## Background
Workshops that load machines and move parts near grinding and paint lines need a robot whose works stay clean. Integrators there want a floor-standing six-axis jointed arm, supplied bare, to run from their own cabinet.

## Goals
- Carry 6 kg at a reach of 1,417 mm from the pedestal's axis to the wrist centre. The load's centre of mass lies up to 75 mm ahead of the tool flange and 50 mm off its axis.
- Turn the three main axes at 120°/s or more and the three wrist axes at 250°/s or more. Reach full speed in 0.25 s at full load and reach.
- Swing ±150° on the pedestal, bend the wrist ±110° and roll the tool ±300°.
- Repeat a position within 0.1 mm.
- Show no cable outside the body. Allow purging from a shop line of 0.7 MPa at most (Rc 3/8), using no more than 30 litres of free air a minute.
- Keep every axis's position while power is off, also during service of whatever keeps it.

## Constraints
- 300 arms a year.
- At most 180 kg, 550 mm wide along the shoulder axis, and 500 mm deep behind the pedestal's axis with the arm upright and facing forward, without cable plugs.
- Floor plate: four M16 anchors on a 260 mm square, and two 12 mm pins 280 mm apart across and 196 mm fore and aft.
- Tool flange: ISO 9409-1-40-4-M6.
- Cabinet: six 200 V servo drives up to 1.5 kW, a 24 V brake supply and 5 V for encoders.
- 5 to 40 °C, dust and paint mist, no explosive atmosphere.
- ISO 10218-1. Mechanical stops on the main axes must hold a run-away at full speed and load.
- The maker mills, turns, cuts and bends sheet, welds, paints and assembles. Regional suppliers offer castings, forgings, extrusions, mouldings, gears, rubber parts and electronics.

The designer's answer:

## What the stretched arm asks of its shoulder
I place the shoulder 180 mm ahead of the pedestal's axis. The lower arm is 580 mm long, and the forearm 640 mm with an elbow rise of 150 mm. That gives 180 + 580 + √(640² + 150²) = 1,417 mm.

I estimate the lower arm at 17 kg, the elbow with its drives at 22, the forearm at 8 and the wrist at 2. Stretched level with the payload, J2 holds 9.81 × (17×0.29 + 22×0.60 + 8×0.95 + 2×1.27 + 6×1.40) = 360 N m. About J1 the same arm has some 48 kg m² of inertia.

## Where the elbow's motor belongs
A parallel link would let the J3 motor and reducer sit at the shoulder. Together they weigh 9.4 kg, so at 0.58 m they load J2 with 53 N m, of the 653 N m it has. The link would add outside bearings to seal against paint mist and would restrict the elbow's swing. I put the drive on the elbow axis.

The wrist motors could also sit behind the elbow and drive through concentric shafts. In the forearm, the two 0.65 kg motors cost J3 only about 6 N m, so they go there and cables replace the shafts.

## Six drives, need against supply
J1 needs 48 × 2.44 / 0.25 = 470 N m to reach 140°/s. A 750 W motor through 169:1 gives 322 N m rated and 968 peak.

J2 needs 360 N m to hold and about 670 to accelerate, before the rotor's inertia. A 1.5 kW motor through 171:1 gives 653 and 1,960 N m.

J3 holds about 105 N m and accelerates with 185; 750 W through 141:1 gives 269 and 808 N m.

With the wrist bent, J4 and J5 each hold about 11 N m. J4 has 37 rated and 98 peak, J5 16 and 37. J6 holds 6 × 9.81 × 0.05 = 3 N m and has 10 and 23.

Cycloidal reducers with their own main bearings carry J1 to J3, and strain-wave units with crossed rollers carry the wrist. J4's bearing sets its size: size 25 takes 258 N m, against an estimated 214 in a brisk lift. J1's bearings see about 520 N m of standing tilt; their dynamic rating must be confirmed with the supplier.

The J2 motor enters its reducer directly. Domes and ducts then make the shoulder 498 mm wide; a coupling between them would add to that.

## A harness that never comes outside
J1 has a hollow reducer. Its motor stands 97.5 mm off the axis and drives through a 21:109 gear pair, so the cables rise through a tube in the middle. Doing the same at J2 and J3 would need another gear pair at each. There the motors stay on the axis, and cast ducts lead the harness round to the other end of the joint. J4 is hollow again, driven by a belt from beside it.

Slack between clamps sets the twist. J1 has 170° over 0.71 m, or 240° a metre; J2 and J3 have about 230, and J4 180° over 0.575 m, or 313. I specify cable made for 360° a metre. Six bars on slit rubber blocks and three P-clips hold it.

A 0.6 mm orifice in the air port passes about 23 litres a minute: 0.28 mm² in sonic flow at 0.8 MPa absolute, with a discharge coefficient of 0.85. Air leaves by a vent on the turret. Lip seals on hardened rings close the duct joints, and rubber gaskets close the covers.

## Iron below, aluminium above
Base and turret are ductile iron, where mass doesn't load J2. The cast housings beyond are A356 aluminium; iron of equal walls would weigh 2.6 times as much, and J2 would have to lift it.

At 300 a year, sand casting suits the hollow housings. Die casting would need a steel die for each, and welded boxes would need many joints to form the same rooms and bosses. The castings mostly have 1.5° of draft and 3 mm of stock on machined faces. The lower arm, elbow housing, forearm and wrist body are treated to T6 before machining. Flat covers and plates are cut by laser, round pieces are turned, and the J1 gears are hobbed and case-hardened.

Screw pressure is the catch in aluminium. Ten M10 at 38 kN pass 10 × 38 × 0.15 × 46 = 2,620 N m at J2. Under bare heads the casting would see 38,000 / 106 = 360 MPa, so a 5 mm steel ring spreads the load. J3 has one too.

## Stopping a run-away
At full speed J1 carries ½ × 48 × 2.44² = 143 J. A rigid stop would pass that blow into the castings. I use a soft 20 mm steel pin in a polyurethane sleeve. The drive's peak pushes with 968 / 0.162 = 6 kN, 30 mm above the socket, which makes 230 MPa: elastic. A run-away bends the pin, which is then renewed.

J2 and J3 have polyurethane bumpers on milled lugs of the lower arm. They meet cast anvils one degree past the range. J4 to J6 are limited by the controller.

## A wrist between two belts
The J5 and J6 motors lie across the forearm, with one belt under each side cover. One belt turns the J5 unit in a cheek of the fork. The other turns a shaft on the J5 axis, then a pair of mitre gears and the J6 unit behind the flange. A long shaft with bevels at both ends would need a second gear pair. The price is that bending J5 also turns J6 a little, which the controller must correct.

## Bought parts and what remembers zero
Motors, reducers, belts, mitre gears, bearings and seals are bought. Each motor has a brake that closes without power and a 17-bit multi-turn encoder. One count at J2 is below 1 µm at full reach, so gears and structure decide repeatability. Two lithium cells feed the encoders, each through the fuse and diode on a board of its own, so one holds the zeros while the other or its board is changed. A shared board would lose them when it is taken out with the cabinet off. Each board has two screws and its own lead to the signal socket. The cell cover has two screws.

The supply connectors sit on a fixed box behind the base. The box gives the harness room to fan out, and its sockets end 444 mm behind J1.

## Building and opening it
The J1 reducer and motor go into the turret, which is lowered onto the base by three eyebolts. The J2 drive, lower arm and elbow follow. The wrist is built on the bench and enters the forearm before that joins the elbow. Belts are fitted next, then the harness is drawn in, and the covers close last, except the one under the base, which is fitted early. Duct lids, an arm panel and a belt hatch reopen the cable path.

## Check against the brief
- **Payload and reach:** the reach is met at 1,417 mm, and the calculated torques suffice for 6 kg; J1's bearing rating is to be confirmed.
- **Speed:** met by gearing. Main axes reach 140, 140 and 170°/s (120 asked), wrist axes 340, 300 and 550°/s (250 asked). J5 at 300°/s uses the motor's full 5,000 rpm.
- **0.25 s to full speed:** within peak torque by calculation. J5 asks 11 + 6 × 0.172² × 5.24 / 0.25 = 15 N m, J4 as much and J6 4. All motors then pass their rated 3,000 rpm, where peak torque must be read from their curves; to be tested.
- **Travel:** met, ±170° at J1, ±130° at J5 and ±360° at J6, against ±150, ±110 and ±300°.
- **Repeatability of 0.1 mm:** to be tested. There are no encoders on the outputs. J1's gears have 0.16 mm of play, or 0.16 / 81.75 / 32.54 × 1,417 = 0.09 mm at the wrist. The reducers' lost motion, typically up to 1 arc minute or 0.4 mm there, comes on top. Both count in full only when a position is approached from changing sides; the test, as in ISO 9283, must approach it from one.
- **Enclosure and air:** no cable shows. The port is Rc 3/8. Air use is 23 of 30 litres a minute by calculation; sealing is to be tested.
- **Position memory:** met while cells and boards are changed one at a time, also with the cabinet off; the other cell feeds the encoders through its own board. At 1 mA, two 2.4 Ah cells last 4,800 hours.
- **Mass:** estimated at 150 to 160 kg of the 180 allowed; to be weighed.
- **Size:** met, 498 mm wide (limit 550) and 444 mm behind the axis (limit 500).
- **Floor, flange and cabinet:** met, with M16 holes on a 260 mm square, 12 mm pin holes 280 × 196 mm apart, four M6 on 40 mm, and motors of 0.1 to 1.5 kW with 24 V brakes and 5 V encoders.
- **Temperature:** to be tested. There is no fan; heat leaves through the castings. For J2's motor, closed in its dome, the heat at 40 °C must be calculated first.
- **ISO 10218-1 and stops:** to be assessed and tested. The bend of J1's pin must be worked out with the motor still driving.
- **300 a year:** the processes suit it; not costed.

The weakest service point is the J4 belt. The wrist cables pass through its loop and must be drawn back before it can be changed.

design.py (build123d, millimetres) builds the pieces and their assembly, and ends with product, the parts list, where each made piece names the folder of its shop programs. Its other words: bodies: what moves as one, the first standing still; joins: how the copies of a body hold; joints: a tree, each at 0 in the pose drawn; stops: copies that meet at the end of a range; couples: gears, screws, belts and cables; cables: drawn only; order: each copy with the way it comes from, and how far; show: about six seconds of the product at work; stands: false if it is held, hung or bolted down; mounted: what a wall, door or bench holds; yearly: how many are made in a year; spec: the ratings, loads, sizes and flows of such a product; drives: what moves each axis; tools: tool points with their payload. Part 1 of 5:

FILE: design.py
"""Six-axis industrial robot arm, enclosed version: 6 kg at a reach of 1,417 mm.

The arm faces -y. Motors stand under domes on its +x side; the harness crosses shoulder and elbow in ducts on its -x side.
An outline is a list of circles (u, v, radius), anticlockwise, joined by their tangents; a negative radius is an inside corner.
"""
import math
from dataclasses import dataclass, replace
from functools import cache

from build123d import *


def disc(d, centre=(0, 0)):
    return [(*centre, d / 2)]


def oblong(u0, u1, v0, v1, r):
    return [(u0 + r, v0 + r, r), (u1 - r, v0 + r, r), (u1 - r, v1 - r, r), (u0 + r, v1 - r, r)]


def grown(shape, by):
    return [(u, v, r + by) for u, v, r in shape]


def polar(r, angle, centre=(0, 0)):
    return centre[0] + r * math.cos(math.radians(angle)), centre[1] + r * math.sin(math.radians(angle))


def ring(pcd, count, first=0, centre=(0, 0)):
    return [polar(pcd / 2, first + 360 * k / count, centre) for k in range(count)]


def grid(us, vs):
    return [(u, v) for u in us for v in vs]


def both(size, middle=0):
    return middle - size, middle + size


# ---------------------------------------------------------------- Axes
SHOULDER_REACH, SHOULDER_HEIGHT = 180, 340
ARM_LENGTH, ELBOW_RISE, FOREARM_LENGTH, WRIST_LENGTH = 580, 150, 640, 90
J2 = (-SHOULDER_REACH, SHOULDER_HEIGHT)  # y, z on the turret
J3 = (0, ARM_LENGTH)  # y, z on the lower arm
J4 = (0, ELBOW_RISE)  # x, z on the elbow housing
J2_RANGE, J3_RANGE = (-85, 155), (-143, 82)

# ---------------------------------------------------------------- Shop sizes
DRAFT, STOCK, FIT, LEAD, OVER = 1.5, 3, 0.05, 0.5, 1  # degrees; machining stock; play of a pilot; lead-in; a cut's overrun
BLEND = 5  # fillet where two bodies of a casting meet
PITCH = {3: 0.5, 4: 0.7, 5: 0.8, 6: 1, 8: 1.25, 10: 1.5, 12: 1.75, 16: 1.5}  # M16 is fine
TAP_DRILL = {3: 2.5, 4: 3.3, 5: 4.2, 6: 5, 8: 6.8, 10: 8.5, 12: 10.2, 16: 14.5}
CLEARANCE = {3: 3.4, 4: 4.5, 5: 5.5, 6: 6.6, 8: 9, 10: 11, 16: 18.5}
COUNTERBORE = {3: 6, 4: 8, 5: 10, 6: 11, 8: 15, 10: 18, 16: 30}
CAP_HEAD = {3: (5.5, 2.5), 4: (7, 3), 5: (8.5, 4), 6: (10, 5), 8: (13, 6), 10: (16, 8), 12: (18, 10)}  # ISO 4762: head, key
SUNK_HEAD = 2.24  # ISO 10642, times the thread
GASKET, SEATED = 1, 0.8  # a cover's gasket, free and squeezed by 20%
MARK, MARK_DEPTH, ZERO_PIN = 4, 3, 3  # at an axis's zero a gauge key enters a notch on each side of the joint; J5 takes a gauge pin


# ---------------------------------------------------------------- Bought drives
@dataclass(frozen=True)
class Servo:
    """A 200 V AC servo motor with 24 V brake and multi-turn absolute encoder."""
    watts: int
    torque: float
    frame: int
    pilot: int
    pcd: int
    screw: int
    screws: int
    flange: int
    shaft: int
    shaft_length: int
    stator: int
    brake: int
    encoder: int
    encoder_d: int
    grams: int


@dataclass(frozen=True)
class Cycloidal:
    """A two-stage cycloidal (RV) reducer with its own pair of angular-contact main bearings; heights from the output face."""
    name: str
    ratio: float
    outer: int
    pilot: int
    case_pcd: int
    case_screw: int
    case_screws: int
    carrier: int
    carrier_pcd: int
    carrier_screw: int
    carrier_screws: int
    case_from: int
    flange_from: int
    flange_to: int
    case_to: int
    length: int
    hollow: int
    grams: int


SERVO_1500 = Servo(1500, 4.78, 100, 95, 115, 8, 4, 10, 19, 55, 108, 36, 24, 66, 5600)
SERVO_750 = Servo(750, 2.39, 80, 70, 90, 5, 4, 8, 19, 35, 88, 34, 22, 56, 3100)
SERVO_200 = Servo(200, 0.64, 60, 50, 70, 4, 4, 6, 14, 30, 62, 34, 20, 52, 1300)
SERVO_100 = Servo(100, 0.32, 40, 30, 46, 4, 2, 5, 8, 25, 50, 24, 18, 36, 650)
MOTOR_PILOT, SHAFT_FLAT = 2.5, 0.5
KEY, KEY_LENGTH, KEY_DEPTH, KEY_TOP = 6, 20, 3.5, 12.3  # DIN 6885 on a 19 mm shaft
SOCKET, LARGE_SOCKET, SOCKET_HEIGHT, PLUG_HEIGHT = (18, 14), (28, 20), 4, 8
RV_50C = Cycloidal("RV-50C hollow cycloidal reducer 32.54:1", 32.54, 222, 182, 208, 8, 8, 150, 120, 10, 9, 8, 32, 56, 68, 66, 50, 14600)
RV_80N = Cycloidal("RV-80N cycloidal reducer 171:1", 171, 189, 160, 174, 8, 16, 130, 92, 10, 10, 6, 10, 32, 58, 70, 38, 9300)
RV_42N = Cycloidal("RV-42N cycloidal reducer 141:1", 141, 159, 133, 147, 6, 16, 105, 80, 8, 9, 6, 8, 29, 52, 62, 38, 6300)
INPUT_HUB, INPUT_SEAL = 35, (35, 50, 8)
J4_RATIO, J5_RATIO, J6_RATIO = 50, 100, 50
BELT_PITCH, BELT_BACK, PITCH_LINE, GROOVE, GROOVE_DEPTH, TOOTH_TIP = 3, 1.2, 0.38, 2, 1.3, 0.3  # HTD 3M
BEARING_698, BEARING_6805, BEARING_6812 = (8, 19, 6, 11.5), (25, 37, 7, 28.8), (60, 78, 10, 66)  # bore, outside, width, inner ring
BALL_6812, DOWEL, DOWEL_LENGTH = 4, 6, 16
DIAMOND_LAND, DIAMOND_WIDTH, DIAMOND_PLAY = 1.5, 4.5, 0.03  # a relieved head on a dowel's shank: it clocks, and gives 0.06 each way toward the pilot or dowel that centres
DIAMOND_TIGHT = 0.04  # its shank in the reamed hole, so that it cannot turn
TIGHT, SHAFT_TIGHT, SLIDING, END_FLOAT = 0.01, 0.004, 0.01, 0.1  # inner rings are tight (k5, on large and on 8 mm shafts); outer rings slide (H7) and have end float
FACE_RING, WRIST_RING, J6_CASE_RING, FLANGE_RING = (56, 2), (33, 1.5), (47, 1.5), (23, 1.5)  # O-rings: bore, cord
RING_GROOVE = {2: (2.5, 1.5), 1.5: (2, 1.15)}  # width and depth by cord: squeezed 25 and 23%, filled to 84 and 77%

# ---------------------------------------------------------------- Base
FOOT, FOOT_THICK, FOOT_CORNER, ANCHOR_SPAN = 320, 22, 34, 260
FOOT_RELIEF, RELIEF_DEPTH = 120, 3  # the foot stands on its four corners
FOOT_PINS = [(140, 98), (-140, -98)]
DRUM_D, DRUM_TOP, DRUM_ROOM = 294, 167, 271  # the drum tapers by its draft
DRUM_FOOT_D, DRUM_STEP = 298, 134
UPSTAND, LEDGE_Z, LIP, LIP_Z = (260, 272), 159, (279, 288), 162  # J1's labyrinth: a lip under the turret hangs over an upstand on the drum; diameters inside and outside
WELL_DRAINS = grid(both(22, -8), (92,))  # y, z: what passes the labyrinth runs out at the deck, under the reducer's seal
DECK_UNDER, DECK_TOP, J1_SEAT, J1_PAD = 74, 88, 90, 94
FLOOR_HOLE, FLOOR_RECESS, FLOOR_DEPTH, FLOOR_PCD, FLOOR_SCREWS, FLOOR_COVER = 220, 252, 9, 236, 12, 2
COLLAR_HALF, COLLAR_TOP, BOX_FRONT, COLLAR_FLANGE = 112, 144, 178, 16
BOX_BOLTS, BOX_DOWELS = grid(both(76), (44, 110)), grid(both(76), (77,))
BOX_WINDOW, COLLAR_WINDOW, DRUM_WINDOW = oblong(-56, 56, 28, 122, 10), oblong(-56, 56, 28, 82, 10), oblong(-56, 56, 26, 66, 8)
# J1's stop is a soft steel pin in a deep socket, struck 30 mm over it through a 6 mm buffer. It stays elastic under the drive's peak (6 kN, 230 MPa).
# A run-away at full speed, reach and load (150 J) bends it 16 degrees at 530 N m, which limits the blow to 18 kN; the pin is then renewed.
# The dog's head is keyed in a pocket of the turret; its two M10 alone would see 24 kN each of the 42 that they bear.
DOG_AT, DOG_HEAD, DOG_TONGUE, DOG_Y, DOG_Z, TONGUE_BACK = 40, 44, 20, (-165, -120), (148, 198), -144
DOG_CORNER, DOG_EDGE = 14, 3  # so rounded, the dog passes the rear box by 5.6 and lets the lower arm use its buffer's whole stroke
DOG_BOLTS = grid(both(11, DOG_AT), (184,))
STOP_AT, STOP_PIN, STOP_NECK, STOP_TIGHT, STOP_SOCKET, STOP_MOUTH = (-DOG_AT, 157), 20, 18, 0.03, (95, 128), 30  # opposite the dog
BUFFER_D, BUFFER_BORE, BUFFER_Z = 30, 17.5, (146, 168)  # stretched 3% onto the pin
J1_DRAIN, J1_SUMP = (-8, 82), 11  # y, z of the drilling that leads the grease out from under the reducer
TUBE_D, TUBE_BORE, TUBE_PILOT, TUBE_FLANGE, TUBE_PCD, TUBE_TOP = 45, 39, 46, (84, 5), 72, 206
TUBE_SEAL = (TUBE_D, 58, 7)
TUBE_BUSH, BUSH_BORE, BUSH_LENGTH, BUSH_TIGHT = (44, 4), 36, 10, 0.08  # a plastic mouth in each end of the tube
BARB_D, BARB_AT, BARB_LAND, BARB_EDGE, BARB_NOSE = 39.8, 7, 0.5, 0.1, 38.6  # a barb round the bush's nose holds it when cold or creep has eased the fit
BARB_GROOVE_D, BARB_GROOVE_AT, BARB_GROOVE_WIDTH = 40, 6.7, 3.5  # from each end of the tube

# ---------------------------------------------------------------- Rear box
BOX_HALF, BOX_REAR, BOX_UNDER, BOX_TOP, BOX_WALL, BOX_END = 125, 410, 4, 178, 6, 12
SCOOP_FOOT, SCOOP_DEPTH, SCOOP_ENDS = 136, 30, (225, 280)
LID, LID_THICK, LID_HOLE = oblong(-96, 96, 196, 402, 8), 3, oblong(-76, 76, 216, 382, 10)
LID_BOLTS = grid((0,), (208, 390)) + grid(both(86), (208, 299, 390))
PANEL, PANEL_THICK, PANEL_HOLE = oblong(-110, 110, 12, 172, 8), 5, oblong(-90, 90, 32, 152, 8)
PANEL_BOLTS = grid(both(100), (92,)) + grid((*both(100), *both(33)), (24, 160))  # on all four edges, so that the gasket is squeezed all round
POWER_AT, SIGNAL_AT, USER_AT, AIR_AT = (62, 93), (10, 93), (-36, 136), (-70, 136)
EARTH_BAR = grid(range(-80, -20, 14), (101,))  # a screw each for the earth wires of box, base, lower arm, turret and supply
BOX_EARTH, BASE_EARTH = (-52, 240), (-30, 104)  # on a post in the box, and on the base's face inside the box's window
POWER_LENGTH, SIGNAL_LENGTH, HAN_WIDTH = 113, 93, 43  # Han 16B and Han 10B bulkhead housings
PANEL_THREAD = 16  # M16 x 1.5: user sockets and air port
AIR_THREAD_LENGTH, RESTRICTOR_D, RESTRICTOR_LENGTH = 10, 0.6, 2  # an orifice in the air port's inner end keeps the line's pressure out of the body
BOARDS_AT, BOARD_SIZE, BOARD_THICK, BOARD_CORNER, BOARD_HOLE, BOARD_GAP = grid((-52,), (77, 51)), (64, 24), 1.6, 2, 3.2, 7  # a board for each cell, so that one feeds the encoders while the other is out
BOARD_BOLTS, BOARD_PLUGS = grid(both(27), (0,)), [(-18, 0), (18, 0)]  # plugs: from the cell, and to the signal socket
CELLS_AT, CELL_COVER, CELL_FACE, CELL_D, CELL_LENGTH = (346, 86), (48, 86, 23), -121, 14.5, 50.5
HOLDER, HOLDER_FLOOR, HOLDER_WEB, HOLDER_MOUTH, HOLDER_PITCH = (17, 58, 15.5), 4, 2, 13.7, 18  # two snap-in holders for AA cells, screwed to the box
HOLDER_BOLTS, CELL_BOLTS = grid((0,), both(15)), grid((0,), both(36))
CELL_LEADS, LEAD_BUSH = (CELLS_AT[0], CELLS_AT[1] + 23), (10, 6, 10)  # the leads pass the wall under the holders, in a rubber bush: outside, bore, length

# ---------------------------------------------------------------- Turret
DISC_D, DISC_UNDER, DISC_RIM, DISC_CROWN = 294, 170, 202, 208
SKIRT_D, GEAR_ROOM, GEAR_ROOF, DISC_WEB = 228, 173, 180, 192
MODULE, WHEEL_TEETH, PINION_TEETH, BACKLASH, PINION_ANGLE = 1.5, 109, 21, 0.08, 20
WHEEL_Z, WHEEL_FACE, WHEEL_PCD, CENTRE_GEAR = 163, 14, 80, (48, 60, 96)
PINION_AT = polar(MODULE * (WHEEL_TEETH + PINION_TEETH) / 2, PINION_ANGLE)
J1_BEARING_Z, J1_MOTOR_Z, TOWER_TOP = 182, 227, 262
TOWER_X, BARREL_D, BARREL_MOUTH = (42, 192), 222, 172
TOWER = [(*J2, BARREL_D / 2), (-95, 215, 28), (84, 207, 20), (84, 249, 20), (-57, 281, -12)]
TOWER_ROOM = [(*J2, 102), (-92, 220, 20), (83, 212, 12), (83, 242, 12), (-57, 275, -21)]
ARM_FACE, J2_MOTOR_X, J3_MOTOR_X = 26, 116, 106
PORT_AT, PORT_FACE, PORT_D, PORT_PILOT, PORT_PCD = (-14, 254), -142, 36, 44, 56
TUNNEL = [(*PORT_AT, 39), (-40, 207, 12), (30, 207, 12), (10, 244, 32)]
SADDLE_X, SADDLE_Z, SADDLE_ROOF = (-112, -82), 260, 8  # the tunnel dips under the lower arm, which clears it with the rear buffer squeezed
WELL, WELL_BOLTS = oblong(49, 156, -11, 78, 8), grid((62, 152), (-40, 92))
CLIP_AT, CLIP_NOTCH, TURRET_EARTH = (96, -19, 242), oblong(80, 139, -44, 0, 6.5), (130, -36)  # a clip holds the J1 and J2 cables and the turret's earth wire
HOOD, HOOD_TOP = oblong(42.5, 166, -18, 85, 14), 382
HOOD_FLANGE = [(62, -41, 8), (158, -41, 8), (158, 93, 8), (50.5, 93, 8), (50.5, -12, 8), (48, -27, -6)]  # notched for J2's rear anvil
VENT_AT, VENT_FOOT = (169, -SHOULDER_REACH), 446
# Three plugged threads take M10 eyebolts (DIN 580, 230 kg each). They stand round the centre of mass, of the turret alone and of the whole arm in its transport pose,
# J2 +10 and J3 +80; slings to a hook 1.8 m over the floor then run clear behind the elbow.
LIFT_POINTS, LIFT_SCREW, LIFT_SEAT = [(78, -SHOULDER_REACH, 448), *((*polar(128, angle), 200) for angle in (80, 218))], 10, 26
J1_PLUGS, GREASE_PLUG = [(-30, -68), (-30, 68)], 8
DOME_PROFILE, DOME_PCD, COVER_WALL = [(107, 0), (103, 54, 70), (60, 99, 50), (0, 99)], 184, 4

# ---------------------------------------------------------------- Ducts
DUCT_WALL, DUCT_LID, DUCT_FLOOR = 6, 10, 10
DUCT_PORT = (PORT_AT[0] - J2[0], PORT_AT[1] - J2[1])
SHOULDER_DUCT = [(0, 0, 68), (*DUCT_PORT, 43), (197, -54, 12), (186, -2, -40)]
SHOULDER_RIM, SHOULDER_COLLAR, SHOULDER_EAR = -195, -108, (142, -17)
SHOULDER_BOLTS = [*(polar(57, a) for a in (90, 170, 250)), (112, -99), (197, -55), SHOULDER_EAR]
CROSS_AT, CROSS_X = (-36, ELBOW_RISE), (-133, -50)
CROSS_D, CROSS_END, CROSS_BORE, CROSS_PILOT, CROSS_PORT, CROSS_PCD = 76, 82, 64, 70, 40, 56
ELBOW_DUCT = [(0, 0, 63), (*CROSS_AT, 44)]
ELBOW_RIM, ELBOW_EAR = -177, (55, 42)
ELBOW_BOLTS = [*(polar(52, a) for a in (190, 300)), (-59, 100), polar(34, 100, CROSS_AT), (6, 112), ELBOW_EAR]
CLAMP_SPAN, CLAMP_BAR, CLAMP_PAD, PAD_LIP, CLAMP_WINDOW = 36, (48, 12, 3), (24, 24, 16), 1.5, 21.4  # the bar squeezes a slit rubber block by 11%
TRUNK_BORE, BRANCH_BORE = 18, 16  # the blocks' bores, for bundles that pack no closer than 19 and 16.8
CLIP_WIDTH, CLIP_LINING, CLIP_TAB = 15, 2.5, 2  # P-clips
DUCT_HARNESS, ARM_HARNESS = 18, -20  # the harness runs so far off a duct's floor, and at this x in the lower arm
SHOULDER_CLAMP, ELBOW_CLAMP, ARM_CLAMPS = ((92, -47), 63), ((-20, 82), 13), (255, 325)  # place and slant
TRUNK_X, TRUNK_Z, BRANCH_X, BOX_CLAMP_Y = -8.3, 40, 44, 240
ARM_EARTH = (26, 305)  # between the arm's two clamps
HEAD_CLIP_Y, FOREARM_CLIP_AT = -70, (0, 136, -38)  # the wrist cables are held on J4's axis behind its tube, and far forward under the J6 motor

# ---------------------------------------------------------------- Lower arm
ARM_HUBS, ARM_WAIST, ARM_SWEEP, ARM_STRAIGHT = (172, 136), 110, 400, (215, 440)
ARM_SIDE, ARM_PARTING, ARM_WALL, ARM_EDGE = 24, -18, 9, 10
ARM_FLANK = [(-88, 55, 120), (-62, 160, 260), (-62, 480, 260), (-76, 545, 100)]  # x, z, blend
ARM_BANDS, BAND_WIDTH, BAND_HEIGHT = (170, 410), 14, 2.5
J2_BOSS, J3_BOSS = (144, -90), (126, -79)  # diameter, face
J2_SEAL, J3_SEAL, ARM_PAD, ARM_FLANGE = (100, 120, 12), (90, 110, 12), 30, 10
SLEEVE_WALL, SLEEVE_LENGTH, SLEEVE_TIGHT, HUB_GAP = 5, {J2_SEAL: 26, J3_SEAL: 25}, 0.1, 2  # each seal runs, packed with grease, on a hardened ring shrunk onto the duct's spigot
GUIDE_WIDTH, GUIDE_FIT, GUIDE_PLAY = 6, 0.15, 0.25  # a guide ring behind the seal centres that spigot within 0.2
PRESSURE_RING = (19, 5)  # width and thickness of the steel ring under the carrier screws: 125 MPa on the casting at 38 kN a screw
THROAT, THROAT_LENGTH = 6, 4  # the throat behind the guide ring is bored so much under the seal's seat: the pressure rings pass by 1.5 and 2.5 a side
GREASE_OUTLET, OUTLET_ROOM = polar(20, 45), (50, 2)  # on the reducers' output side, reached through the ducts
# The stops of J2 and J3 lie between the arm and the housings. Two cast faces that pass each other there, or a cast and a milled one, are 5 apart.
LUG_FOOT, LUG_TOP, LUG_BACKING, ANVIL_X, RIM_X, RIM_D = 26, 45, 8, 29, 50, 260  # the arm's wall is so much thicker behind each lug
BUMPER_X, BUMPER_SEAT, OVERRUN = (27, 47), 3, 1  # a bumper touches so many degrees past the range
HATCH, HATCH_FACE, HATCH_THICK = oblong(-54, 54, 210, 370, 7), -66, 12
HATCH_HOLE, HATCH_BOLTS = oblong(-34, 34, 232, 348, 8), grid(both(42), (222, 290, 358))
ARM_DRAIN = (-5, -25)
USER_THREADS = grid(both(22), (240, 340))  # for the user's hose holders

# ---------------------------------------------------------------- Elbow
ELBOW_X, ELBOW_PARTING, ELBOW_BARREL, ELBOW_END, ELBOW_MOUTH = (RIM_X, 138), 70, 198, 190, 164
HEAD_FRONT, HEAD_REAR = -120, 20
LEG = [(0, 0, ELBOW_BARREL / 2), (22, 108, -10), (-12, 180, 22), (-103, 196, 14), (-97, 100, 20)]
HEAD = [(-114, 83, 12), (-91, 84, -10), (-38, ELBOW_RISE, 54), (-91, 216, -10), (-114, 217, 12)]
LEG_ROOM = [(-99, 104, 7), (-93, 42, 4), (-30, 104, 7)]
HEAD_ROOM = [(-100, 115, 10), (-38, ELBOW_RISE, 43), (-100, 185, 10)]
J4_BOX, J4_HOLE, J4_LEDGE = oblong(28, 140, 94, 206, 10), oblong(40, 128, 104, 196, 6), 30
CAP_BOLTS, CAP_DEPTH = grid((34.5, 133.5), (112, 188)), 32
ELBOW_DOME, ELBOW_DOME_PCD = [(95, 0), (74, 56, 40), (40, 68, 50), (0, 68)], 176
PLUG_HOOD, PLUG_HOOD_DEPTH = oblong(-36, 36, 0, 92, 14), 63
HEAD_PLUG, TOOL_SOCKET_AT = (-36, -76), (113, 181)
NECK_PILOT, NECK_BOLTS = 86, grid(both(40), both(63))
NECK_TAP_DEPTH = 11.5  # the drill's point stays under the cast back of the lugs
NECK_RINGS = [(66, -134), (62, -150), (65, -160), (60, -183)]  # radius, front edge
NECK_FLANGE, NECK_BORE = -130, 113
WAVE_REAR, WAVE_FRONT, WAVE_OUT = -128, -153, -165  # size 25 hollow strain-wave unit: its bearing takes 258 N m, and a lift to full speed in 0.25 s asks 214
WAVE_D, WAVE_PILOT, WAVE_PCD, WAVE_OUT_D, WAVE_SHAFT, WAVE_END = 92, 60, 72, 70, (29, 38), -94
HUB_D, HUB_PILOT, HUB_PCD, J4_TUBE_FLANGE, J4_TUBE_PCD = 110, 84, 102, (46, 3), 37
J4_TUBE = (25, 28)  # a motor plug passes beside the three other cables
J4_TEETH, J4_BELT_TEETH, J4_BELT_WIDTH, J4_BELT_Y, J4_PLATE_Y, J4_PLATE_THICK = (60, 36), 104, 9, -99.25, -84, 6
J4_PLATE_HALF, J4_PLATE_BOLTS, BELT_SLACK, TENSION_Z = 33, grid(both(20), both(34.5)), 3, 14
J4_PLATE = oblong(*both(J4_PLATE_HALF), *both(42), 5)
BELT_COVER, BELT_WINDOW, BELT_COVER_BOLTS = oblong(-23, 65, -98, -38, 6), oblong(-9, 51, -92, -44, 8), grid((-16, 58), (-88, -48))  # over the J4 belt

# ---------------------------------------------------------------- Forearm and wrist
ROOT_Y, ROOT_D = 456, 112
FOREARM = [(0, 0, 48), (150, -38, 20), (ROOT_Y, -38, 20), (ROOT_Y, 38, 20), (150, 38, 20)]
FOREARM_HALF, FOREARM_EDGE, FOREARM_WALL, FORK_HALF, FORK_END = 61, 12, 6, 35, 92
FEED_PAD = [(-FOREARM_HALF, ROOT_Y - 42, 1), (-50, ROOT_Y - 42, 1), (-42, ROOT_Y - 16, 1), (-FOREARM_HALF, ROOT_Y - 16, 1)]  # a wedge inside the J5 flank, by which the root flange feeds it in the mould
FEED_PAD_WIDTH = 28
ROOT_SWELL = [(ROOT_D / 2, 446, 60), (66, 400, 200), (90, 310)]  # radius, y, blend
SIDE_COVER, SIDE_THICK = [(0, 0, 47.5), (150, -31, 20), (352, -22, 27), (352, 22, 27), (150, 31, 20)], 4
SIDE_GASKET, SIDE_SEATED, SIDE_LAND = 2, 1.6, 13  # a strip of soft rubber, squeezed by 20% at the screws and by 14% or more between them
MIDDLE_BOLTS = grid((146,), both(44))
SIDE_BOLTS = [*grid((80, 216, 286), both(43)), *grid((346,), both(42)), *grid((372,), both(20))]  # 70 apart at most
TIP_BOLTS = [polar(42.5, angle) for angle in (70, 145, 215, 290)]  # M3, on the land round the pulley
CHEEK, BELT_WAY, MOTOR_BAY, MOTOR_WINDOW = 43, 29, oblong(137, 262, -37, 37, 8), oblong(112, 284, -23, 23, 6)  # the window leaves finger room at the plugs
WRIST_TEETH, J5_BELT_TEETH, J6_BELT_TEETH, WRIST_BELT_WIDTH, WRIST_BELT_X, WRIST_PULLEY_X = 48, 200, 160, 6, 52.75, 48.5
MOUNT, MOUNT_THICK, MOUNT_BOLTS = oblong(-25, 25, -36, 36, 5), 5, grid(both(14), both(29.5))
MOUNT_BOSS, MOUNT_REACH = oblong(-21, 21, -21, 21, 3), 8
UNIT_D, UNIT_FLANGE, UNIT_PCD = 62, (76, 5), 69  # size 17 flat strain-wave units
J5_OUT, J5_OUT_D, J5_CASE = -17, 52, -20
WRIST_D, WRIST_HALF, NOSE_D, NOSE_X = 78, 33, 66, (-44, -81)
WRIST_BOLTS = ring(44, 6)[:3] + ring(44, 6)[4:]  # the J6 shaft lies where the sixth would be
TRUNNION_D, TRUNNION_SEAT, BEVEL_ROOM, SLEEVE_D, CARRY_X = 56, 24, 30, 26, 36
BEVEL_TEETH, BEVEL_MODULE, BEVEL_BACK, BEVEL_SCREW, SHAFT_START = 20, 1, 20, 16, 7.5
CROSS_BEARING_END, SHAFT_COLLAR, SHAFT_SEAL, J5_FLOAT, J5_ZERO = 42, 10, (8, 20, 5), 1, [(0, UNIT_PCD / 2)]
J6_PILOT, END_WASHER = (44, 1.5), (4.3, 12, 1)
J6_REAR, J6_FRONT, J6_OUT, J6_OUT_D, NOSE_PCD, FLANGE_SCREW_PCD = -50, -75, -77, 48, 57, 33
FLANGE_D, FLANGE_PCD, FLANGE_RECESS, FLANGE_PILOT = 50, 40, (25, 6), 20  # ISO 9409-1-40-4-M6, with the second pin hole of its class


def pitch_radius(teeth):
    return teeth * BELT_PITCH / math.tau


def belt_span(belt_teeth, large, small):
    """The distance between two pulleys that a belt of so many teeth sets."""
    free = (belt_teeth - (large + small) / 2) * BELT_PITCH
    return (free + math.sqrt(free ** 2 - 8 * (pitch_radius(large) - pitch_radius(small)) ** 2)) / 4


J4_MOTOR_X = belt_span(J4_BELT_TEETH, *J4_TEETH)
J5_MOTOR_Y = belt_span(J5_BELT_TEETH, WRIST_TEETH, WRIST_TEETH)
J6_MOTOR_Y = belt_span(J6_BELT_TEETH, WRIST_TEETH, WRIST_TEETH)


# ================================================================ Ways of modelling
AXES = {"X": Vector(1, 0, 0), "Y": Vector(0, 1, 0), "Z": Vector(0, 0, 1)}


def spot(axis, at, u=0, v=0):
    """The point at a place along an axis; u and v are the other two coordinates, in the order x, y, z."""
    return Vector(*{"X": (at, u, v), "Y": (u, at, v), "Z": (u, v, at)}[axis])


def across(axis, at):
    return {"X": Plane.YZ.offset(at), "Y": Plane.XZ.offset(-at), "Z": Plane.XY.offset(at)}[axis]


def corners(shape):
    """For each circle of an outline: where its arc begins, its middle and its end."""
    normals = [math.atan2(v1 - v0, u1 - u0) - math.acos((r0 - r1) / math.hypot(u1 - u0, v1 - v0))
               for (u0, v0, r0), (u1, v1, r1) in zip(shape, [*shape[1:], shape[0]])]
    arcs = []
    for k, (u, v, r) in enumerate(shape):
        start, end = normals[k - 1], normals[k]
        sweep = (end - start) % math.tau if r > 0 else -((start - end) % math.tau)
        arcs.append([polar(r, math.degrees(start + sweep * share), (u, v)) for share in (0, 0.5, 1)])
    return arcs


def outline(shape):
    with BuildSketch() as sketch:
        if len(shape) == 1:
            with Locations(shape[0][:2]):
                Circle(shape[0][2])
        else:
            arcs = corners(shape)
            with BuildLine():
                for arc, following in zip(arcs, [*arcs[1:], arcs[0]]):
                    ThreePointArc(*arc)
                    Line(arc[2], following[0])
            make_face()
    return sketch.sketch


def polygon(points):
    """A face through points (u, v); a third number rounds that corner."""
    with BuildSketch() as sketch:
        with BuildLine():
            Polyline([p[:2] for p in points], close=True)
        make_face()
        for u, v, radius in (p for p in points if len(p) == 3):
            fillet(sketch.vertices().sort_by_distance((u, v, 0))[0], radius)
    return sketch.sketch


def prism(axis, shape, start, end, taper=0, edge=0):
    """An outline extruded from start to end, with draft and a rounded far edge."""
    way = AXES[axis] * math.copysign(1, end - start)
    with BuildPart() as part:
        extrude(across(axis, start) * (outline(shape) if isinstance(shape, list) else shape), abs(end - start), dir=way)
        if taper:
            draft([f for f in part.faces() if abs(f.normal_at().dot(way)) < 0.5], Plane(spot(axis, start), z_dir=way), taper)
        if edge:
            fillet(part.faces().sort_by(Axis((0, 0, 0), way))[-1].edges(), edge)
    return part.part


def parted(axis, shape, low, parting, high, edges=(0, 0)):
    """A prism that is drafted both ways from its parting."""
    with BuildPart() as part:
        add(prism(axis, shape, parting, low, DRAFT, edges[0]))
        add(prism(axis, shape, parting, high, DRAFT, edges[1]))
    return part.part


def turned(axis, profile, centre=(0, 0)):
    """A profile of points (radius, place along the axis) revolved about that axis."""
    origin, radial = spot(axis, 0, *centre), spot(axis, 0, 1, 0)
    with BuildPart() as part:
        revolve(Plane(origin, x_dir=radial, z_dir=radial.cross(AXES[axis])) * polygon(profile), Axis(origin, AXES[axis]))
    return part.part


def stepped(start, *steps):
    """Profile points of diameters in a row; each step is (diameter, where it ends)."""
    ends = [start, *(end for _, end in steps)]
    return [(d / 2, z) for (d, end), begin in zip(steps, ends) for z in (begin, end)]


def lathe_profile(outside, bore=(), lead=LEAD, sharp_under=0):
    """The closed section of a turned piece, from its outside and bore, with a chamfer at each outer corner that has room for one."""
    bore = list(bore) or [(0, outside[0][1]), (0, outside[-1][1])]
    points = [*outside, *reversed(bore)]
    turn = math.copysign(1, outside[-1][1] - outside[0][1])
    section = []
    for before, here, after in zip([points[-1], *points], points, [*points[1:], points[0]]):
        back, ahead = Vector(*before) - Vector(*here), Vector(*after) - Vector(*here)
        square = abs(back.dot(ahead)) < 1e-9 and ahead.cross(back).Z * turn > 0
        if lead and square and 2 * here[0] > sharp_under and min(back.length, ahead.length) >= 3 * lead:
            section += [tuple(Vector(*here) + leg.normalized() * lead)[:2] for leg in (back, ahead)]
        else:
            section.append(here)
    return section


def cut(*solids):
    add(list(solids), mode=Mode.SUBTRACT)


@dataclass(frozen=True)
class Feature:
    """A machined feature: the way that its face looks ("+X"), and where that face lies."""
    way: str
    at: float

    @property
    def axis(self):
        return self.way[1]

    @property
    def sign(self):
        return 1 if self.way[0] == "+" else -1

    def down(self, depth):
        return self.at - self.sign * depth

    def place(self, point, depth=0):
        return Location(Plane(spot(self.axis, self.down(depth), *point), z_dir=AXES[self.axis] * self.sign))


@dataclass(frozen=True)
class Facing(Feature):
    """An open face: all stock above it goes."""
    shape: list
    stock: float = 4 * STOCK

    def cutters(self):
        return [prism(self.axis, self.shape, self.at, self.down(-self.stock))]


@dataclass(frozen=True)
class Pocket(Feature):
    """A pocket, or a round seat with a lead-in."""
    shape: list
    depth: float
    lead: float = 0

    def cutters(self):
        cutters = [prism(self.axis, self.shape, self.at, self.down(self.depth))]
        if self.lead:
            (u, v, r), = self.shape
            cutters.append(turned(self.axis, [(0, self.at), (r + self.lead, self.at), (r - self.lead, self.down(2 * self.lead)), (0, self.down(2 * self.lead))], (u, v)))
        return cutters


@dataclass(frozen=True)
class Spigot(Feature):
    """A round pilot with a lead-in, and the shoulder that is cut round it."""
    shape: list
    depth: float
    width: float
    lead: float = LEAD

    def cutters(self):
        (u, v, r), = self.shape
        floor = self.down(self.depth)
        return [turned(self.axis, [(r - self.lead, self.at), (r, self.down(self.lead)), (r, floor), (r + self.width, floor), (r + self.width, self.at)], (u, v))]


@dataclass(frozen=True)
class RingGroove(Feature):
    """The groove of a face O-ring."""
    centre: tuple = (0, 0)
    o_ring: tuple = FACE_RING

    @property
    def ring_place(self):
        cord = self.o_ring[1]
        return self.place(self.centre, RING_GROOVE[cord][1] - cord / 2)

    def cutters(self):
        width, depth = RING_GROOVE[self.o_ring[1]]
        (inner, outer), floor = both(width / 2, sum(self.o_ring) / 2), self.down(depth)
        return [turned(self.axis, [(inner, self.at), (outer, self.at), (outer, floor), (inner, floor)], self.centre)]


@dataclass(frozen=True)
class Holes(Feature):
    """A pattern of holes. kind: "clear" for a screw of that size, "tap", "ream" or "drill"; sunk: depth of a counterbore; cone: countersunk; mouth: a chamfer."""
    points: list
    size: float
    depth: float
    kind: str = "clear"
    blind: bool = False
    sunk: float = 0
    cone: bool = False
    mouth: float = 0

    @property
    def d(self):
        return CLEARANCE[self.size] if self.kind == "clear" else self.size

    @property
    def drilled(self):
        """How deep the drill's full diameter goes."""
        return self.depth + (3 * PITCH[self.size] if self.kind == "tap" else 1 if self.kind == "ream" else 0) if self.blind else self.depth + OVER

    def cutters(self):
        steps = [(COUNTERBORE[self.size], -self.sunk)] if self.sunk else []
        if self.blind and self.kind == "tap":
            steps += [(self.d, -self.depth), (TAP_DRILL[self.size], -self.drilled)]
        else:
            steps += [(self.d, -self.drilled)]
        profile = stepped(0, *steps)
        if self.cone:
            head = SUNK_HEAD * self.size / 2
            profile[:1] = [(head, 0), (self.d / 2, self.d / 2 - head)]
        if self.mouth:
            profile[:1] = [*stepped(STOCK, (self.d + 2 * self.mouth, 0)), (self.d / 2, -self.mouth)]
        hole = turned("Z", [(0, profile[0][1]), *profile, (0, -self.drilled)])
        return [self.place(point) * hole for point in self.points]

    def threads(self):
        return [{"male": False, "d": self.size, "pitch": PITCH[self.size], "from": list(spot(self.axis, self.at, *p)), "to": list(spot(self.axis, self.down(self.depth), *p))} for p in self.points]


def tapped(way, at, points, size, depth, blind=True):
    return Holes(way, at, points, size, depth, "tap", blind)


def dowelled(way, at, points):
    return Holes(way, at, points, DOWEL, DOWEL_LENGTH / 2 + 1, "ream", True)


def zero_mark(way, at, radii, angle, centre=(0, 0)):
    """One of an axis's two notches; it runs radially."""
    return Pocket(way, at, [(*polar(r, angle, centre), MARK / 2) for r in radii], MARK_DEPTH)


def frame(origin, z, x):
    return Location(Plane(origin, x_dir=x, z_dir=z))


def machine(*setups):
    """Cuts the features of each set-up out of the piece that is being built."""
    for features in setups:
        for feature in features:
            cut(*feature.cutters())


def shifted(points, centre):
    return [(u + centre[0], v + centre[1], *rest) for u, v, *rest in points]


def posts(axis, points, d, start, end):
    """Drafted bosses, d across at start and thicker toward end."""
    return [prism(axis, disc(d, point), start, end, -DRAFT) for point in points]


@dataclass(frozen=True)
class Clamp(Feature):
    """A cable clamp's seat: a saddle between two posts that rise from a wall. `at` is the middle of the bundle."""
    centre: tuple
    slant: float
    wall: float
    bore: int = TRUNK_BORE

    @property
    def points(self):
        return [polar(CLAMP_SPAN / 2, self.slant + turn, self.centre) for turn in (0, 180)]

    @property
    def top(self):
        return Feature(self.way, self.down(-CLAMP_WINDOW / 2))

    def bosses(self, *earth):
        """earth: a further post, for an earth screw."""
        saddle = prism(self.axis, [(*point, 4) for point in self.points], self.down(CLAMP_WINDOW / 2), self.wall, -DRAFT)
        return [*posts(self.axis, [*self.points, *earth], 11, self.top.down(-2), self.wall), saddle]

    def seat(self, points=None, size=4):
        points = points or self.points
        return [Holes(self.way, self.top.down(-2), points, 14, 2, "drill", True), tapped(self.way, self.top.at, points, size, 10)]

    def on_top(self, point, angle):
        return Location(Plane(spot(self.axis, self.top.at, *point), x_dir=spot(self.axis, 0, *polar(1, angle)), z_dir=AXES[self.axis] * self.sign))


@dataclass(frozen=True)
class Clip:
    """A P-clip: the bundle that it holds, how far from that its screw stands, and the screw."""
    bundle: int
    reach: int
    screw: int

    @property
    def radius(self):
        return self.bundle / 2 + CLIP_LINING

    @property
    def hole(self):
        return Holes("+Z", CLIP_TAB - self.radius, [(0, -self.reach)], self.screw, CLIP_TAB)


BRANCH_CLIP, WRIST_CLIP = Clip(17, 17, 5), Clip(12, 19, 4)


@dataclass(frozen=True)
class EndStops:
    """The stops of J2 or J3: a milled lug on the lower arm carries a bumper on each flank, and these meet anvils that are cast on the reducer's housing.
    y and z: where the lug lies from the joint, its inner end first; swing: how the arm turns against the housing."""
    centre: tuple
    y: tuple
    z: tuple
    thick: int
    swing: tuple

    def outline(self, y, longer=0, corner=3):
        return shifted(oblong(*y, min(self.z) - longer, max(self.z) + longer, corner), self.centre)

    @property
    def lug(self):
        return self.outline((self.y[0] - STOCK, self.y[1] + STOCK))

    @property
    def backing(self):
        return self.outline(both(ARM_HUBS[0] / 2), 12)

    @property
    def milled(self):
        flanks = [(self.y[0] - 18, self.y[0]), (self.y[1], self.y[1] + 18)]
        return [Pocket("+X", LUG_TOP + STOCK, grown(self.lug, 6), STOCK), *(Pocket("+X", LUG_TOP, self.outline(y, 9, 7), LUG_TOP - LUG_FOOT) for y in flanks),
                self.mark("+X", LUG_TOP, self.z, self.centre)]

    def mark(self, way, at, span, joint):
        return zero_mark(way, at, span, 90, (joint[0] + sum(self.y) / 2, joint[1]))

    @property
    def length(self):
        return abs(self.z[1] - self.z[0])

    @property
    def holes(self):
        return Holes("+Z", self.thick, grid((0,), both(self.length // 4)), 4, self.thick, sunk=self.thick - BUMPER_SEAT)

    @property
    def places(self):
        """Of the front and the rear bumper."""
        return [frame((sum(BUMPER_X) / 2, self.centre[0] + y, self.centre[1] + sum(self.z) / 2), AXES["Y"] * side, AXES["X"]) for y, side in zip(self.y, (-1, 1))]

    @property
    def taps(self):
        return [tapped(way, place.position.Y, shifted(self.holes.points, (place.position.X, place.position.Z)), self.holes.size, 8.5) for way, place in zip(("-Y", "+Y"), self.places)]

    def anvil(self, way, corner=3):
        """The two corners of the face that ends the swing that way (1 or -1), in the order of an outline."""
        outward = 1 if self.z[0] > 0 else -1
        y = self.y[way * outward < 0] - way * outward * (self.thick + corner)
        ends = [Vector(y, z).rotate(Axis.Z, self.swing[way > 0] + way * OVERRUN) for z in (self.z[0] - 22 * outward, self.z[1] - (corner + 1) * outward)]
        return [(end.X, end.Y, corner) for end in ends[::way]]


# A run-away at full speed, reach and load, with the rotor and the weight, brings 150 J to J2 and 50 J to J3. It squeezes a bumper by under half, through 6.5 and 4.2 degrees,
# with 29 and 20 kN: 65 and 110 MPa at the lug's root, 90 in the wall behind it. The drives' peaks push with 16 and 8 kN. The screws only hold the bumpers on.
J2_STOPS = EndStops((0, 0), (9, 35), (98, 143), 30, J2_RANGE)
J3_STOPS = EndStops(J3, (-38, -18), (-83, -113), 15, (-J3_RANGE[1], -J3_RANGE[0]))
J2_ANVILS = [shifted(anvil, J2) for anvil in ([*J2_STOPS.anvil(1), (60, -137, 3), (60, -122, 3), (15, -80, 3)], [*J2_STOPS.anvil(-1), (104, -88, 3), (145, -84, 3)])]
J3_ANVIL = [*J3_STOPS.anvil(1), (28, 97, -6), (18, 104, 3), (-110, 104, 3), *J3_STOPS.anvil(-1), (0, 14, -46)]


def tooth_gaps(teeth, start, end):
    """The gaps between involute teeth of 20 degrees, the first tooth on +x."""
    pitch = MODULE * teeth / 2
    base, beyond, root = pitch * math.cos(math.radians(20)), pitch + 1.1 * MODULE, pitch - 1.25 * MODULE
    involute = lambda r: math.tan(a := math.acos(min(base / r, 1))) - a
    half = lambda r: math.degrees((math.pi * MODULE + 2 * BACKLASH) / (4 * pitch) - involute(pitch) + involute(r))
    foot = max(base, root + 0.3 * MODULE)
    floor = half(foot) - math.degrees(0.2 * MODULE / root)
    with BuildSketch() as gap:
        with BuildLine():
            for side in (-1, 1):
                ThreePointArc(*(polar(r, side * half(r)) for r in (foot, (foot + beyond) / 2, beyond)))
                Line(polar(foot, side * half(foot)), polar(root, side * floor))
            Line(polar(root, -floor), polar(root, floor))
            Polyline(polar(beyond, -half(beyond)), (beyond + MODULE, 0), polar(beyond, half(beyond)))
        make_face()
    cutter = prism("Z", gap.sketch, start, end)
    return [Rot(0, 0, 360 * (k + 0.5) / teeth) * cutter for k in range(teeth)]


# ================================================================ Base and rear box (origin: J1 on the floor)
def carrier_points(rv, centre=(0, 0)):
    return ring(rv.carrier_pcd, rv.carrier_screws, 90, centre)


def carrier_dowel(rv, centre=(0, 0)):
    return [polar(rv.carrier_pcd / 2, 90 + 180 / rv.carrier_screws, centre)]


def case_points(rv, centre=(0, 0)):
    return ring(rv.case_pcd, rv.case_screws, PINION_ANGLE + 180 / rv.case_screws if rv is RV_50C else 180 / rv.case_screws, centre)


def motor_points(servo, centre=(0, 0)):
    return ring(servo.pcd, servo.screws, 45, centre)


FOOT_SHAPE = oblong(*both(FOOT / 2), *both(FOOT / 2), FOOT_CORNER)
ANCHORS = grid(both(ANCHOR_SPAN / 2), both(ANCHOR_SPAN / 2))
ANCHOR_HOLES = Holes("+Z", FOOT_THICK, ANCHORS, 16, FOOT_THICK, sunk=2)
FLOOR_BOLTS, TUBE_BOLTS = ring(FLOOR_PCD, FLOOR_SCREWS), ring(TUBE_PCD, 4, 45)
J1_CARRIER_HOLES = Holes("-Z", DECK_UNDER, carrier_points(RV_50C), RV_50C.carrier_screw, J1_SEAT - DECK_UNDER)
BASE_UNDERSIDE = [
    Facing("-Z", 0, oblong(*both(FOOT / 2 + 5), -FOOT / 2 - 5, BOX_FRONT + 15, 5)),
    Pocket("-Z", 0, disc(FLOOR_RECESS), FLOOR_DEPTH),
    *(Pocket("-Z", 0, oblong(*x, *y, 11), RELIEF_DEPTH) for x, y in ((both(FOOT / 2 + 14), both(FOOT_RELIEF / 2)), (both(FOOT_RELIEF / 2), (-FOOT / 2 - 14, BOX_FRONT + 20)))),
    Pocket("-Z", DECK_UNDER - STOCK, disc(RV_50C.carrier), STOCK),
    Pocket("-Z", DECK_UNDER, disc(TUBE_PILOT - 2 * LEAD), J1_PAD + STOCK - DECK_UNDER, 2 * LEAD),
    replace(J1_CARRIER_HOLES, depth=J1_PAD + STOCK - DECK_UNDER),
    tapped("-Z", DECK_UNDER, TUBE_BOLTS, 5, 9),
    RingGroove("-Z", DECK_UNDER),
    tapped("-Z", FLOOR_DEPTH, FLOOR_BOLTS, 5, FOOT_THICK - FLOOR_DEPTH, blind=False),
]
BASE_TOP = [
    Facing("+Z", DRUM_TOP, disc(DRUM_D)),
    Pocket("+Z", J1_PAD + STOCK, disc(RV_50C.pilot), STOCK),
    Pocket("+Z", J1_PAD, disc(RV_50C.carrier), J1_PAD - J1_SEAT, LEAD),
    dowelled("+Z", J1_SEAT, carrier_dowel(RV_50C)),
    Pocket("+Z", J1_SEAT, disc(TUBE_PILOT), J1_SEAT - DECK_UNDER + OVER, LEAD),
    RingGroove("+Z", J1_SEAT),
    ANCHOR_HOLES,
    Pocket("+Z", J1_SEAT, disc(RV_50C.hollow), J1_SUMP),
    Holes("+Z", COLLAR_TOP, [STOP_AT], STOP_MOUTH, COLLAR_TOP - STOP_SOCKET[1], "drill", True),
    Holes("+Z", STOP_SOCKET[1], [STOP_AT], STOP_PIN, STOP_SOCKET[1] - STOP_SOCKET[0] - 1, "ream", True),
    Spigot("+Z", DRUM_TOP, disc(UPSTAND[1]), DRUM_TOP - LEDGE_Z, 16),
    zero_mark("+Z", LEDGE_Z, (LIP[0] / 2, DRUM_D / 2), 90),
]


def drum_x(y, z):
    """Where the drafted drum's skin lies."""
    return round(math.sqrt((DRUM_FOOT_D / 2 - (z + STOCK) * math.tan(math.radians(DRAFT))) ** 2 - y ** 2), 1)


WELL_DRAIN_END, DRAIN_MOUTH = DRUM_D / 2 - 26, 1
WELL_DRAIN_HOLES = [Holes("+X", drum_x(*point), [point], 10, drum_x(*point) - WELL_DRAIN_END, "drill", mouth=DRAIN_MOUTH) for point in WELL_DRAINS]
J1_DRAIN_PORT = replace(tapped("+X", DRUM_D / 2, [J1_DRAIN], 12, 18), mouth=DRAIN_MOUTH)
J1_DRAIN_WAY = Holes("+X", DRUM_D / 2, [J1_DRAIN], TAP_DRILL[J1_DRAIN_PORT.size], (DRUM_D - TUBE_PILOT) / 2 + 1, "drill", True)
PIN_HOLES = Holes("-Z", 0, FOOT_PINS, 12, FOOT_THICK, "ream")
BASE_REAR = [
    Facing("+Y", BOX_FRONT, oblong(*both(COLLAR_HALF + 5), -5, COLLAR_TOP + 5, 2)),
    tapped("+Y", BOX_FRONT, BOX_BOLTS, 8, COLLAR_FLANGE, blind=False),
    dowelled("+Y", BOX_FRONT, BOX_DOWELS),
    tapped("+Y", BOX_FRONT, [BASE_EARTH], 5, 10),
]


@cache
def base_skin():
    with BuildPart() as step:
        add(prism("Z", disc(2 * DRUM_D), DRUM_STEP, DRUM_TOP + 2 * STOCK))
        cut(prism("Z", disc(DRUM_D), -STOCK, DRUM_TOP + 3 * STOCK, DRAFT))
        cut(prism("Z", oblong(*both(DRUM_D), DRUM_D / 4, DRUM_D, 10), DRUM_STEP - OVER, COLLAR_TOP, 30))
    with BuildPart() as skin:
        add(prism("Z", FOOT_SHAPE, -STOCK, FOOT_THICK, DRAFT, 7))
        add(prism("Z", disc(DRUM_FOOT_D), -STOCK, DRUM_TOP + STOCK, DRAFT))
        fillet(skin.edges(Select.NEW), BLEND)
        add(prism("Z", oblong(*both(COLLAR_HALF), 0, BOX_FRONT + 2 * STOCK, 10), -STOCK, COLLAR_TOP, DRAFT, 5))
        fillet(skin.edges(Select.NEW), BLEND)
        cut(step.part)
    return skin.part


@cache
def base_casting():
    room, pad, hole = DRUM_ROOM / 2, RV_50C.carrier / 2 + 12, TUBE_PILOT / 2 - STOCK
    under = DECK_UNDER - STOCK
    with BuildPart() as collar_room:
        add(prism("Y", oblong(*both(COLLAR_HALF - 13), FOOT_THICK, COLLAR_TOP - 16, 8), 0, BOX_FRONT - COLLAR_FLANGE))
        cut(prism("Z", disc(DRUM_D - 4), 0, DRUM_TOP))
        cut(prism("Y", oblong(*both(STOP_PIN + 2, STOP_AT[0]), STOP_SOCKET[0] - 9, DRUM_TOP, 8), 0, BOX_FRONT))
    with BuildPart() as casting:
        add(base_skin())
        cut(turned("Z", [(0, -STOCK), (FLOOR_HOLE / 2, -STOCK), (FLOOR_HOLE / 2, FOOT_THICK), (room, FOOT_THICK, 6), (room, under + 5, 6), (pad, under + 5), (pad - 8, under),
                         (hole, under), (hole, J1_PAD + STOCK), (pad - 2, J1_PAD + STOCK), (pad, DECK_TOP), (room - 2, DECK_TOP, 6), (room - 1, LEDGE_Z - 18, 6),
                         (UPSTAND[0] / 2, LEDGE_Z - 8, 6), (UPSTAND[0] / 2, DRUM_TOP + STOCK), (0, DRUM_TOP + STOCK)]))
        add(prism("X", disc(20, J1_DRAIN), pad - 11, room + 3))
        cut(collar_room.part)
        cut(prism("Y", DRUM_WINDOW, FLOOR_HOLE / 2, BOX_FRONT - COLLAR_FLANGE - 2))
        cut(prism("Y", COLLAR_WINDOW, BOX_FRONT - COLLAR_FLANGE - 1, BOX_FRONT + 3 * STOCK))
    return casting.part


def make_base():
    with BuildPart() as base:
        add(base_casting())
        machine(BASE_UNDERSIDE, BASE_TOP, BASE_REAR, [PIN_HOLES, J1_DRAIN_PORT, J1_DRAIN_WAY, *WELL_DRAIN_HOLES])
    return base.part

def plate(shape, thickness, holes=(), openings=()):
    """A flat piece on z = 0, with round holes (points, diameter) and openings."""
    with BuildPart() as part:
        with BuildSketch():
            add(outline(shape))
            for points, d in holes:
                with Locations(points):
                    Circle(d / 2, mode=Mode.SUBTRACT)
            for opening in openings:
                add(outline(opening), mode=Mode.SUBTRACT)
        extrude(amount=thickness)
    return part.part


FLOOR_PLATE = disc(FLOOR_RECESS - 2), FLOOR_COVER, [(FLOOR_BOLTS, CLEARANCE[5])]


def make_floor_cover():
    return plate(*FLOOR_PLATE)


TUBE_PROFILE = lathe_profile(stepped(-TUBE_FLANGE[1], (TUBE_FLANGE[0], 0), (TUBE_PILOT - FIT, J1_SEAT - J1_SUMP - DECK_UNDER), (TUBE_D, TUBE_TOP - DECK_UNDER)), stepped(-TUBE_FLANGE[1], (TUBE_BORE, TUBE_TOP - DECK_UNDER)), 0.8)
TUBE_HOLES = Holes("-Z", -TUBE_FLANGE[1], TUBE_BOLTS, 5, TUBE_FLANGE[1])
TUBE_GROOVES = [(BARB_GROOVE_D, start, start + BARB_GROOVE_WIDTH) for start in (BARB_GROOVE_AT - TUBE_FLANGE[1], TUBE_TOP - DECK_UNDER - BARB_GROOVE_AT - BARB_GROOVE_WIDTH)]


def make_j1_cable_tube():
    with BuildPart() as tube:
        add(turned("Z", TUBE_PROFILE))
        cut(*(prism("Z", disc(d), start, end) for d, start, end in TUBE_GROOVES))
        machine([TUBE_HOLES])
    return tube.part


BARB = [*stepped(-BUSH_LENGTH, (BARB_NOSE, BARB_LAND - BUSH_LENGTH)), *stepped(-BARB_AT - BARB_LAND, (BARB_D, -BARB_AT - BARB_EDGE)), (BARB_D / 2 - BARB_EDGE, -BARB_AT)]
TUBE_BUSH_PROFILE = lathe_profile([*BARB, *stepped(-BARB_AT, (TUBE_BORE + BUSH_TIGHT, 0), TUBE_BUSH)],
                                  [*stepped(-BUSH_LENGTH, (BUSH_BORE, -1)), (BUSH_BORE / 2 + 0.8, 2), (BUSH_BORE / 2 + 2.8, TUBE_BUSH[1])], 0.4)


def make_tube_bush():
    return turned("Z", TUBE_BUSH_PROFILE)


STOP_PIN_PROFILE = lathe_profile(stepped(0, (STOP_PIN + STOP_TIGHT, BUFFER_Z[0] - STOP_SOCKET[0]), (STOP_NECK, BUFFER_Z[1] - STOP_SOCKET[0])), lead=1)


def make_stop_pin():
    return turned("Z", STOP_PIN_PROFILE)


BOX_HOLES = Holes("+Y", BOX_FRONT + BOX_END, BOX_BOLTS, 8, BOX_END)
BOX_OUTLINE = oblong(*both(BOX_HALF + 5), -5, BOX_TOP + 10, 2)
BOX_FRONT_FACE = [Facing("-Y", BOX_FRONT, BOX_OUTLINE), Holes("-Y", BOX_FRONT, BOX_BOLTS, 8, BOX_END), dowelled("-Y", BOX_FRONT, BOX_DOWELS)]
BOX_REAR_FACE = [Facing("+Y", BOX_REAR, BOX_OUTLINE), tapped("+Y", BOX_REAR, PANEL_BOLTS, 5, BOX_END, blind=False)]
BOX_SEATS = [Clamp("+Z", TRUNK_Z, (x, BOX_CLAMP_Y), 0, BOX_UNDER + BOX_WALL, bore) for x, bore in ((TRUNK_X, TRUNK_BORE), (BRANCH_X, BRANCH_BORE))]
BOX_TOP_FACE = [
    Facing("+Z", BOX_TOP, oblong(*both(BOX_HALF), BOX_FRONT - 10, BOX_REAR + 10, 2)),
    tapped("+Z", BOX_TOP, LID_BOLTS, 5, BOX_END, blind=False),
    *BOX_SEATS[0].seat([point for clamp in BOX_SEATS for point in clamp.points]),
    *BOX_SEATS[0].seat([BOX_EARTH], 5),
]
BOX_SIDE_FACE = [
    Pocket("-X", -BOX_HALF, shifted(oblong(*both(CELL_COVER[0] / 2 + 2), *both(CELL_COVER[1] / 2 + 2), 8), CELLS_AT), BOX_HALF + CELL_FACE),
    tapped("-X", CELL_FACE, shifted(CELL_BOLTS, CELLS_AT), 4, 10, blind=False),
    tapped("-X", CELL_FACE, [point for y in both(HOLDER_PITCH / 2, CELLS_AT[0]) for point in shifted(HOLDER_BOLTS, (y, CELLS_AT[1]))], 3, 10, blind=False),
    Holes("-X", CELL_FACE, [CELL_LEADS], LEAD_BUSH[0], LEAD_BUSH[2], "drill"),
]


def scoops(inset=0):
    """The facets that bevel the front half of the box's upper edges."""
    facets = []
    for side in (-1, 1):
        out, top, foot, inner = side * (BOX_HALF + 1), BOX_TOP + 2 * STOCK, SCOOP_FOOT - inset, side * (BOX_HALF - SCOOP_DEPTH - inset)
        front = Wire.make_polygon([(out, BOX_FRONT - 10, foot), (out, BOX_FRONT - 10, top), (inner, BOX_FRONT - 10, top)])
        rear = Wire.make_polygon([(out, SCOOP_ENDS[0] + inset, foot), (out, SCOOP_ENDS[1] + inset, top), (inner, SCOOP_ENDS[1] + inset, top)])
        facets.append(Solid.make_loft([front, rear], ruled=True))
    return facets


@cache
def rear_box_skin():
    with BuildPart() as skin:
        add(prism("Z", oblong(*both(BOX_HALF), BOX_FRONT - 2 * STOCK, BOX_REAR + 2 * STOCK, 14), BOX_UNDER, BOX_TOP + STOCK, 1.2, 5))
        cut(*scoops())
    return skin.part


@cache
def rear_box_casting():
    with BuildPart() as room:
        add(prism("Z", oblong(*both(BOX_HALF - BOX_WALL), BOX_FRONT + BOX_END - 5, BOX_REAR - BOX_END + 5, 12), BOX_UNDER + BOX_WALL + 2, BOX_TOP - BOX_END, DRAFT, 4))
        cut(*scoops(BOX_WALL + 4))
        cut(prism("X", shifted(oblong(-16, 16, *both(CELL_COVER[1] / 2 + 3), 8), CELLS_AT), -BOX_HALF, CELL_FACE + 10))
        cut(prism("Y", BOX_OUTLINE, BOX_FRONT, BOX_FRONT + BOX_END), prism("Y", BOX_OUTLINE, BOX_REAR - BOX_END, BOX_REAR))
    with BuildPart() as casting:
        add(rear_box_skin())
        cut(room.part)
        add([*BOX_SEATS[0].bosses(BOX_EARTH), *BOX_SEATS[1].bosses()])
        cut(prism("Z", LID_HOLE, BOX_TOP - 2 * BOX_END, BOX_TOP + 2 * STOCK))
        cut(prism("Y", BOX_WINDOW, BOX_FRONT - 10, BOX_FRONT + 2 * BOX_END), prism("Y", PANEL_HOLE, BOX_REAR - 2 * BOX_END, BOX_REAR + 10))
    return casting.part


def make_rear_box():
    with BuildPart() as box:
        add(rear_box_casting())
        machine(BOX_FRONT_FACE, BOX_REAR_FACE, BOX_TOP_FACE, BOX_SIDE_FACE)
    return box.part


LID_PLATE = LID, LID_THICK, [(LID_BOLTS, CLEARANCE[5])]


def make_box_lid():
    return plate(*LID_PLATE)


def han_points(length, centre=(0, 0)):
    return grid(both(16, centre[0]), both(length / 2 - 5, centre[1]))


def han_window(length, centre=(0, 0)):
    return shifted(oblong(*both(17.5), *both(length / 2 - 13.5), 3), centre)


PANEL_TAPS = [
    tapped("+Z", PANEL_THICK, han_points(POWER_LENGTH, POWER_AT) + han_points(SIGNAL_LENGTH, SIGNAL_AT), 4, PANEL_THICK, blind=False),
    tapped("+Z", PANEL_THICK, [point for place in BOARDS_AT for point in shifted(BOARD_BOLTS, place)], 3, PANEL_THICK, blind=False),
    tapped("+Z", PANEL_THICK, EARTH_BAR, 5, PANEL_THICK, blind=False),
    tapped("+Z", PANEL_THICK, [USER_AT, AIR_AT], PANEL_THREAD, PANEL_THICK, blind=False),
]


PANEL_CUTS = [(PANEL_BOLTS, CLEARANCE[5])], [han_window(POWER_LENGTH, POWER_AT), han_window(SIGNAL_LENGTH, SIGNAL_AT)]


def make_connector_plate():
    with BuildPart() as panel:
        add(plate(PANEL, PANEL_THICK, *PANEL_CUTS))
        machine(PANEL_TAPS)
    return panel.part


def make_battery_board():
    return plate(oblong(*both(BOARD_SIZE[0] / 2), *both(BOARD_SIZE[1] / 2), BOARD_CORNER), BOARD_THICK, [(BOARD_BOLTS, BOARD_HOLE)])


CELL_SHAPE, CELL_EDGE = oblong(*both(CELL_COVER[0] / 2), *both(CELL_COVER[1] / 2), 6), 2.5
CELL_ROOM = Pocket("-Z", 0, oblong(*both((HOLDER_PITCH + HOLDER[0]) / 2 + 1), *both(HOLDER[1] / 2 + 1), 3.5), HOLDER_FLOOR + CELL_D)
CELL_HOLES = Holes("+Z", CELL_COVER[2], CELL_BOLTS, 4, CELL_COVER[2], sunk=9)
CELL_FLUTES = [Pocket("+Z", CELL_COVER[2], [(u, -22, 3.5), (u, 22, 3.5)], 1.5) for u in both(11)]


def make_battery_cover():
    with BuildPart() as cover:
        add(prism("Z", CELL_SHAPE, 0, CELL_COVER[2]))
        chamfer(cover.faces().sort_by(Axis.Z)[-1].edges(), CELL_EDGE)
        machine([CELL_ROOM], [*CELL_FLUTES, CELL_HOLES])
    return cover.part


# ================================================================ Turret (origin: J1 on the floor)
def reducer_seat(rv, centre):
    """The recess, pilot bore and threads that take an RV reducer's case, from the lower arm's side."""
    seat = ARM_FACE + rv.flange_to
    return [
        Pocket("-X", ANVIL_X, disc(rv.outer + 3, centre), seat - ANVIL_X),
        Pocket("-X", seat, disc(rv.pilot, centre), rv.case_to - rv.flange_to + 1, 1),
        tapped("-X", seat, case_points(rv, centre), rv.case_screw, rv.case_screw + 12),
    ]
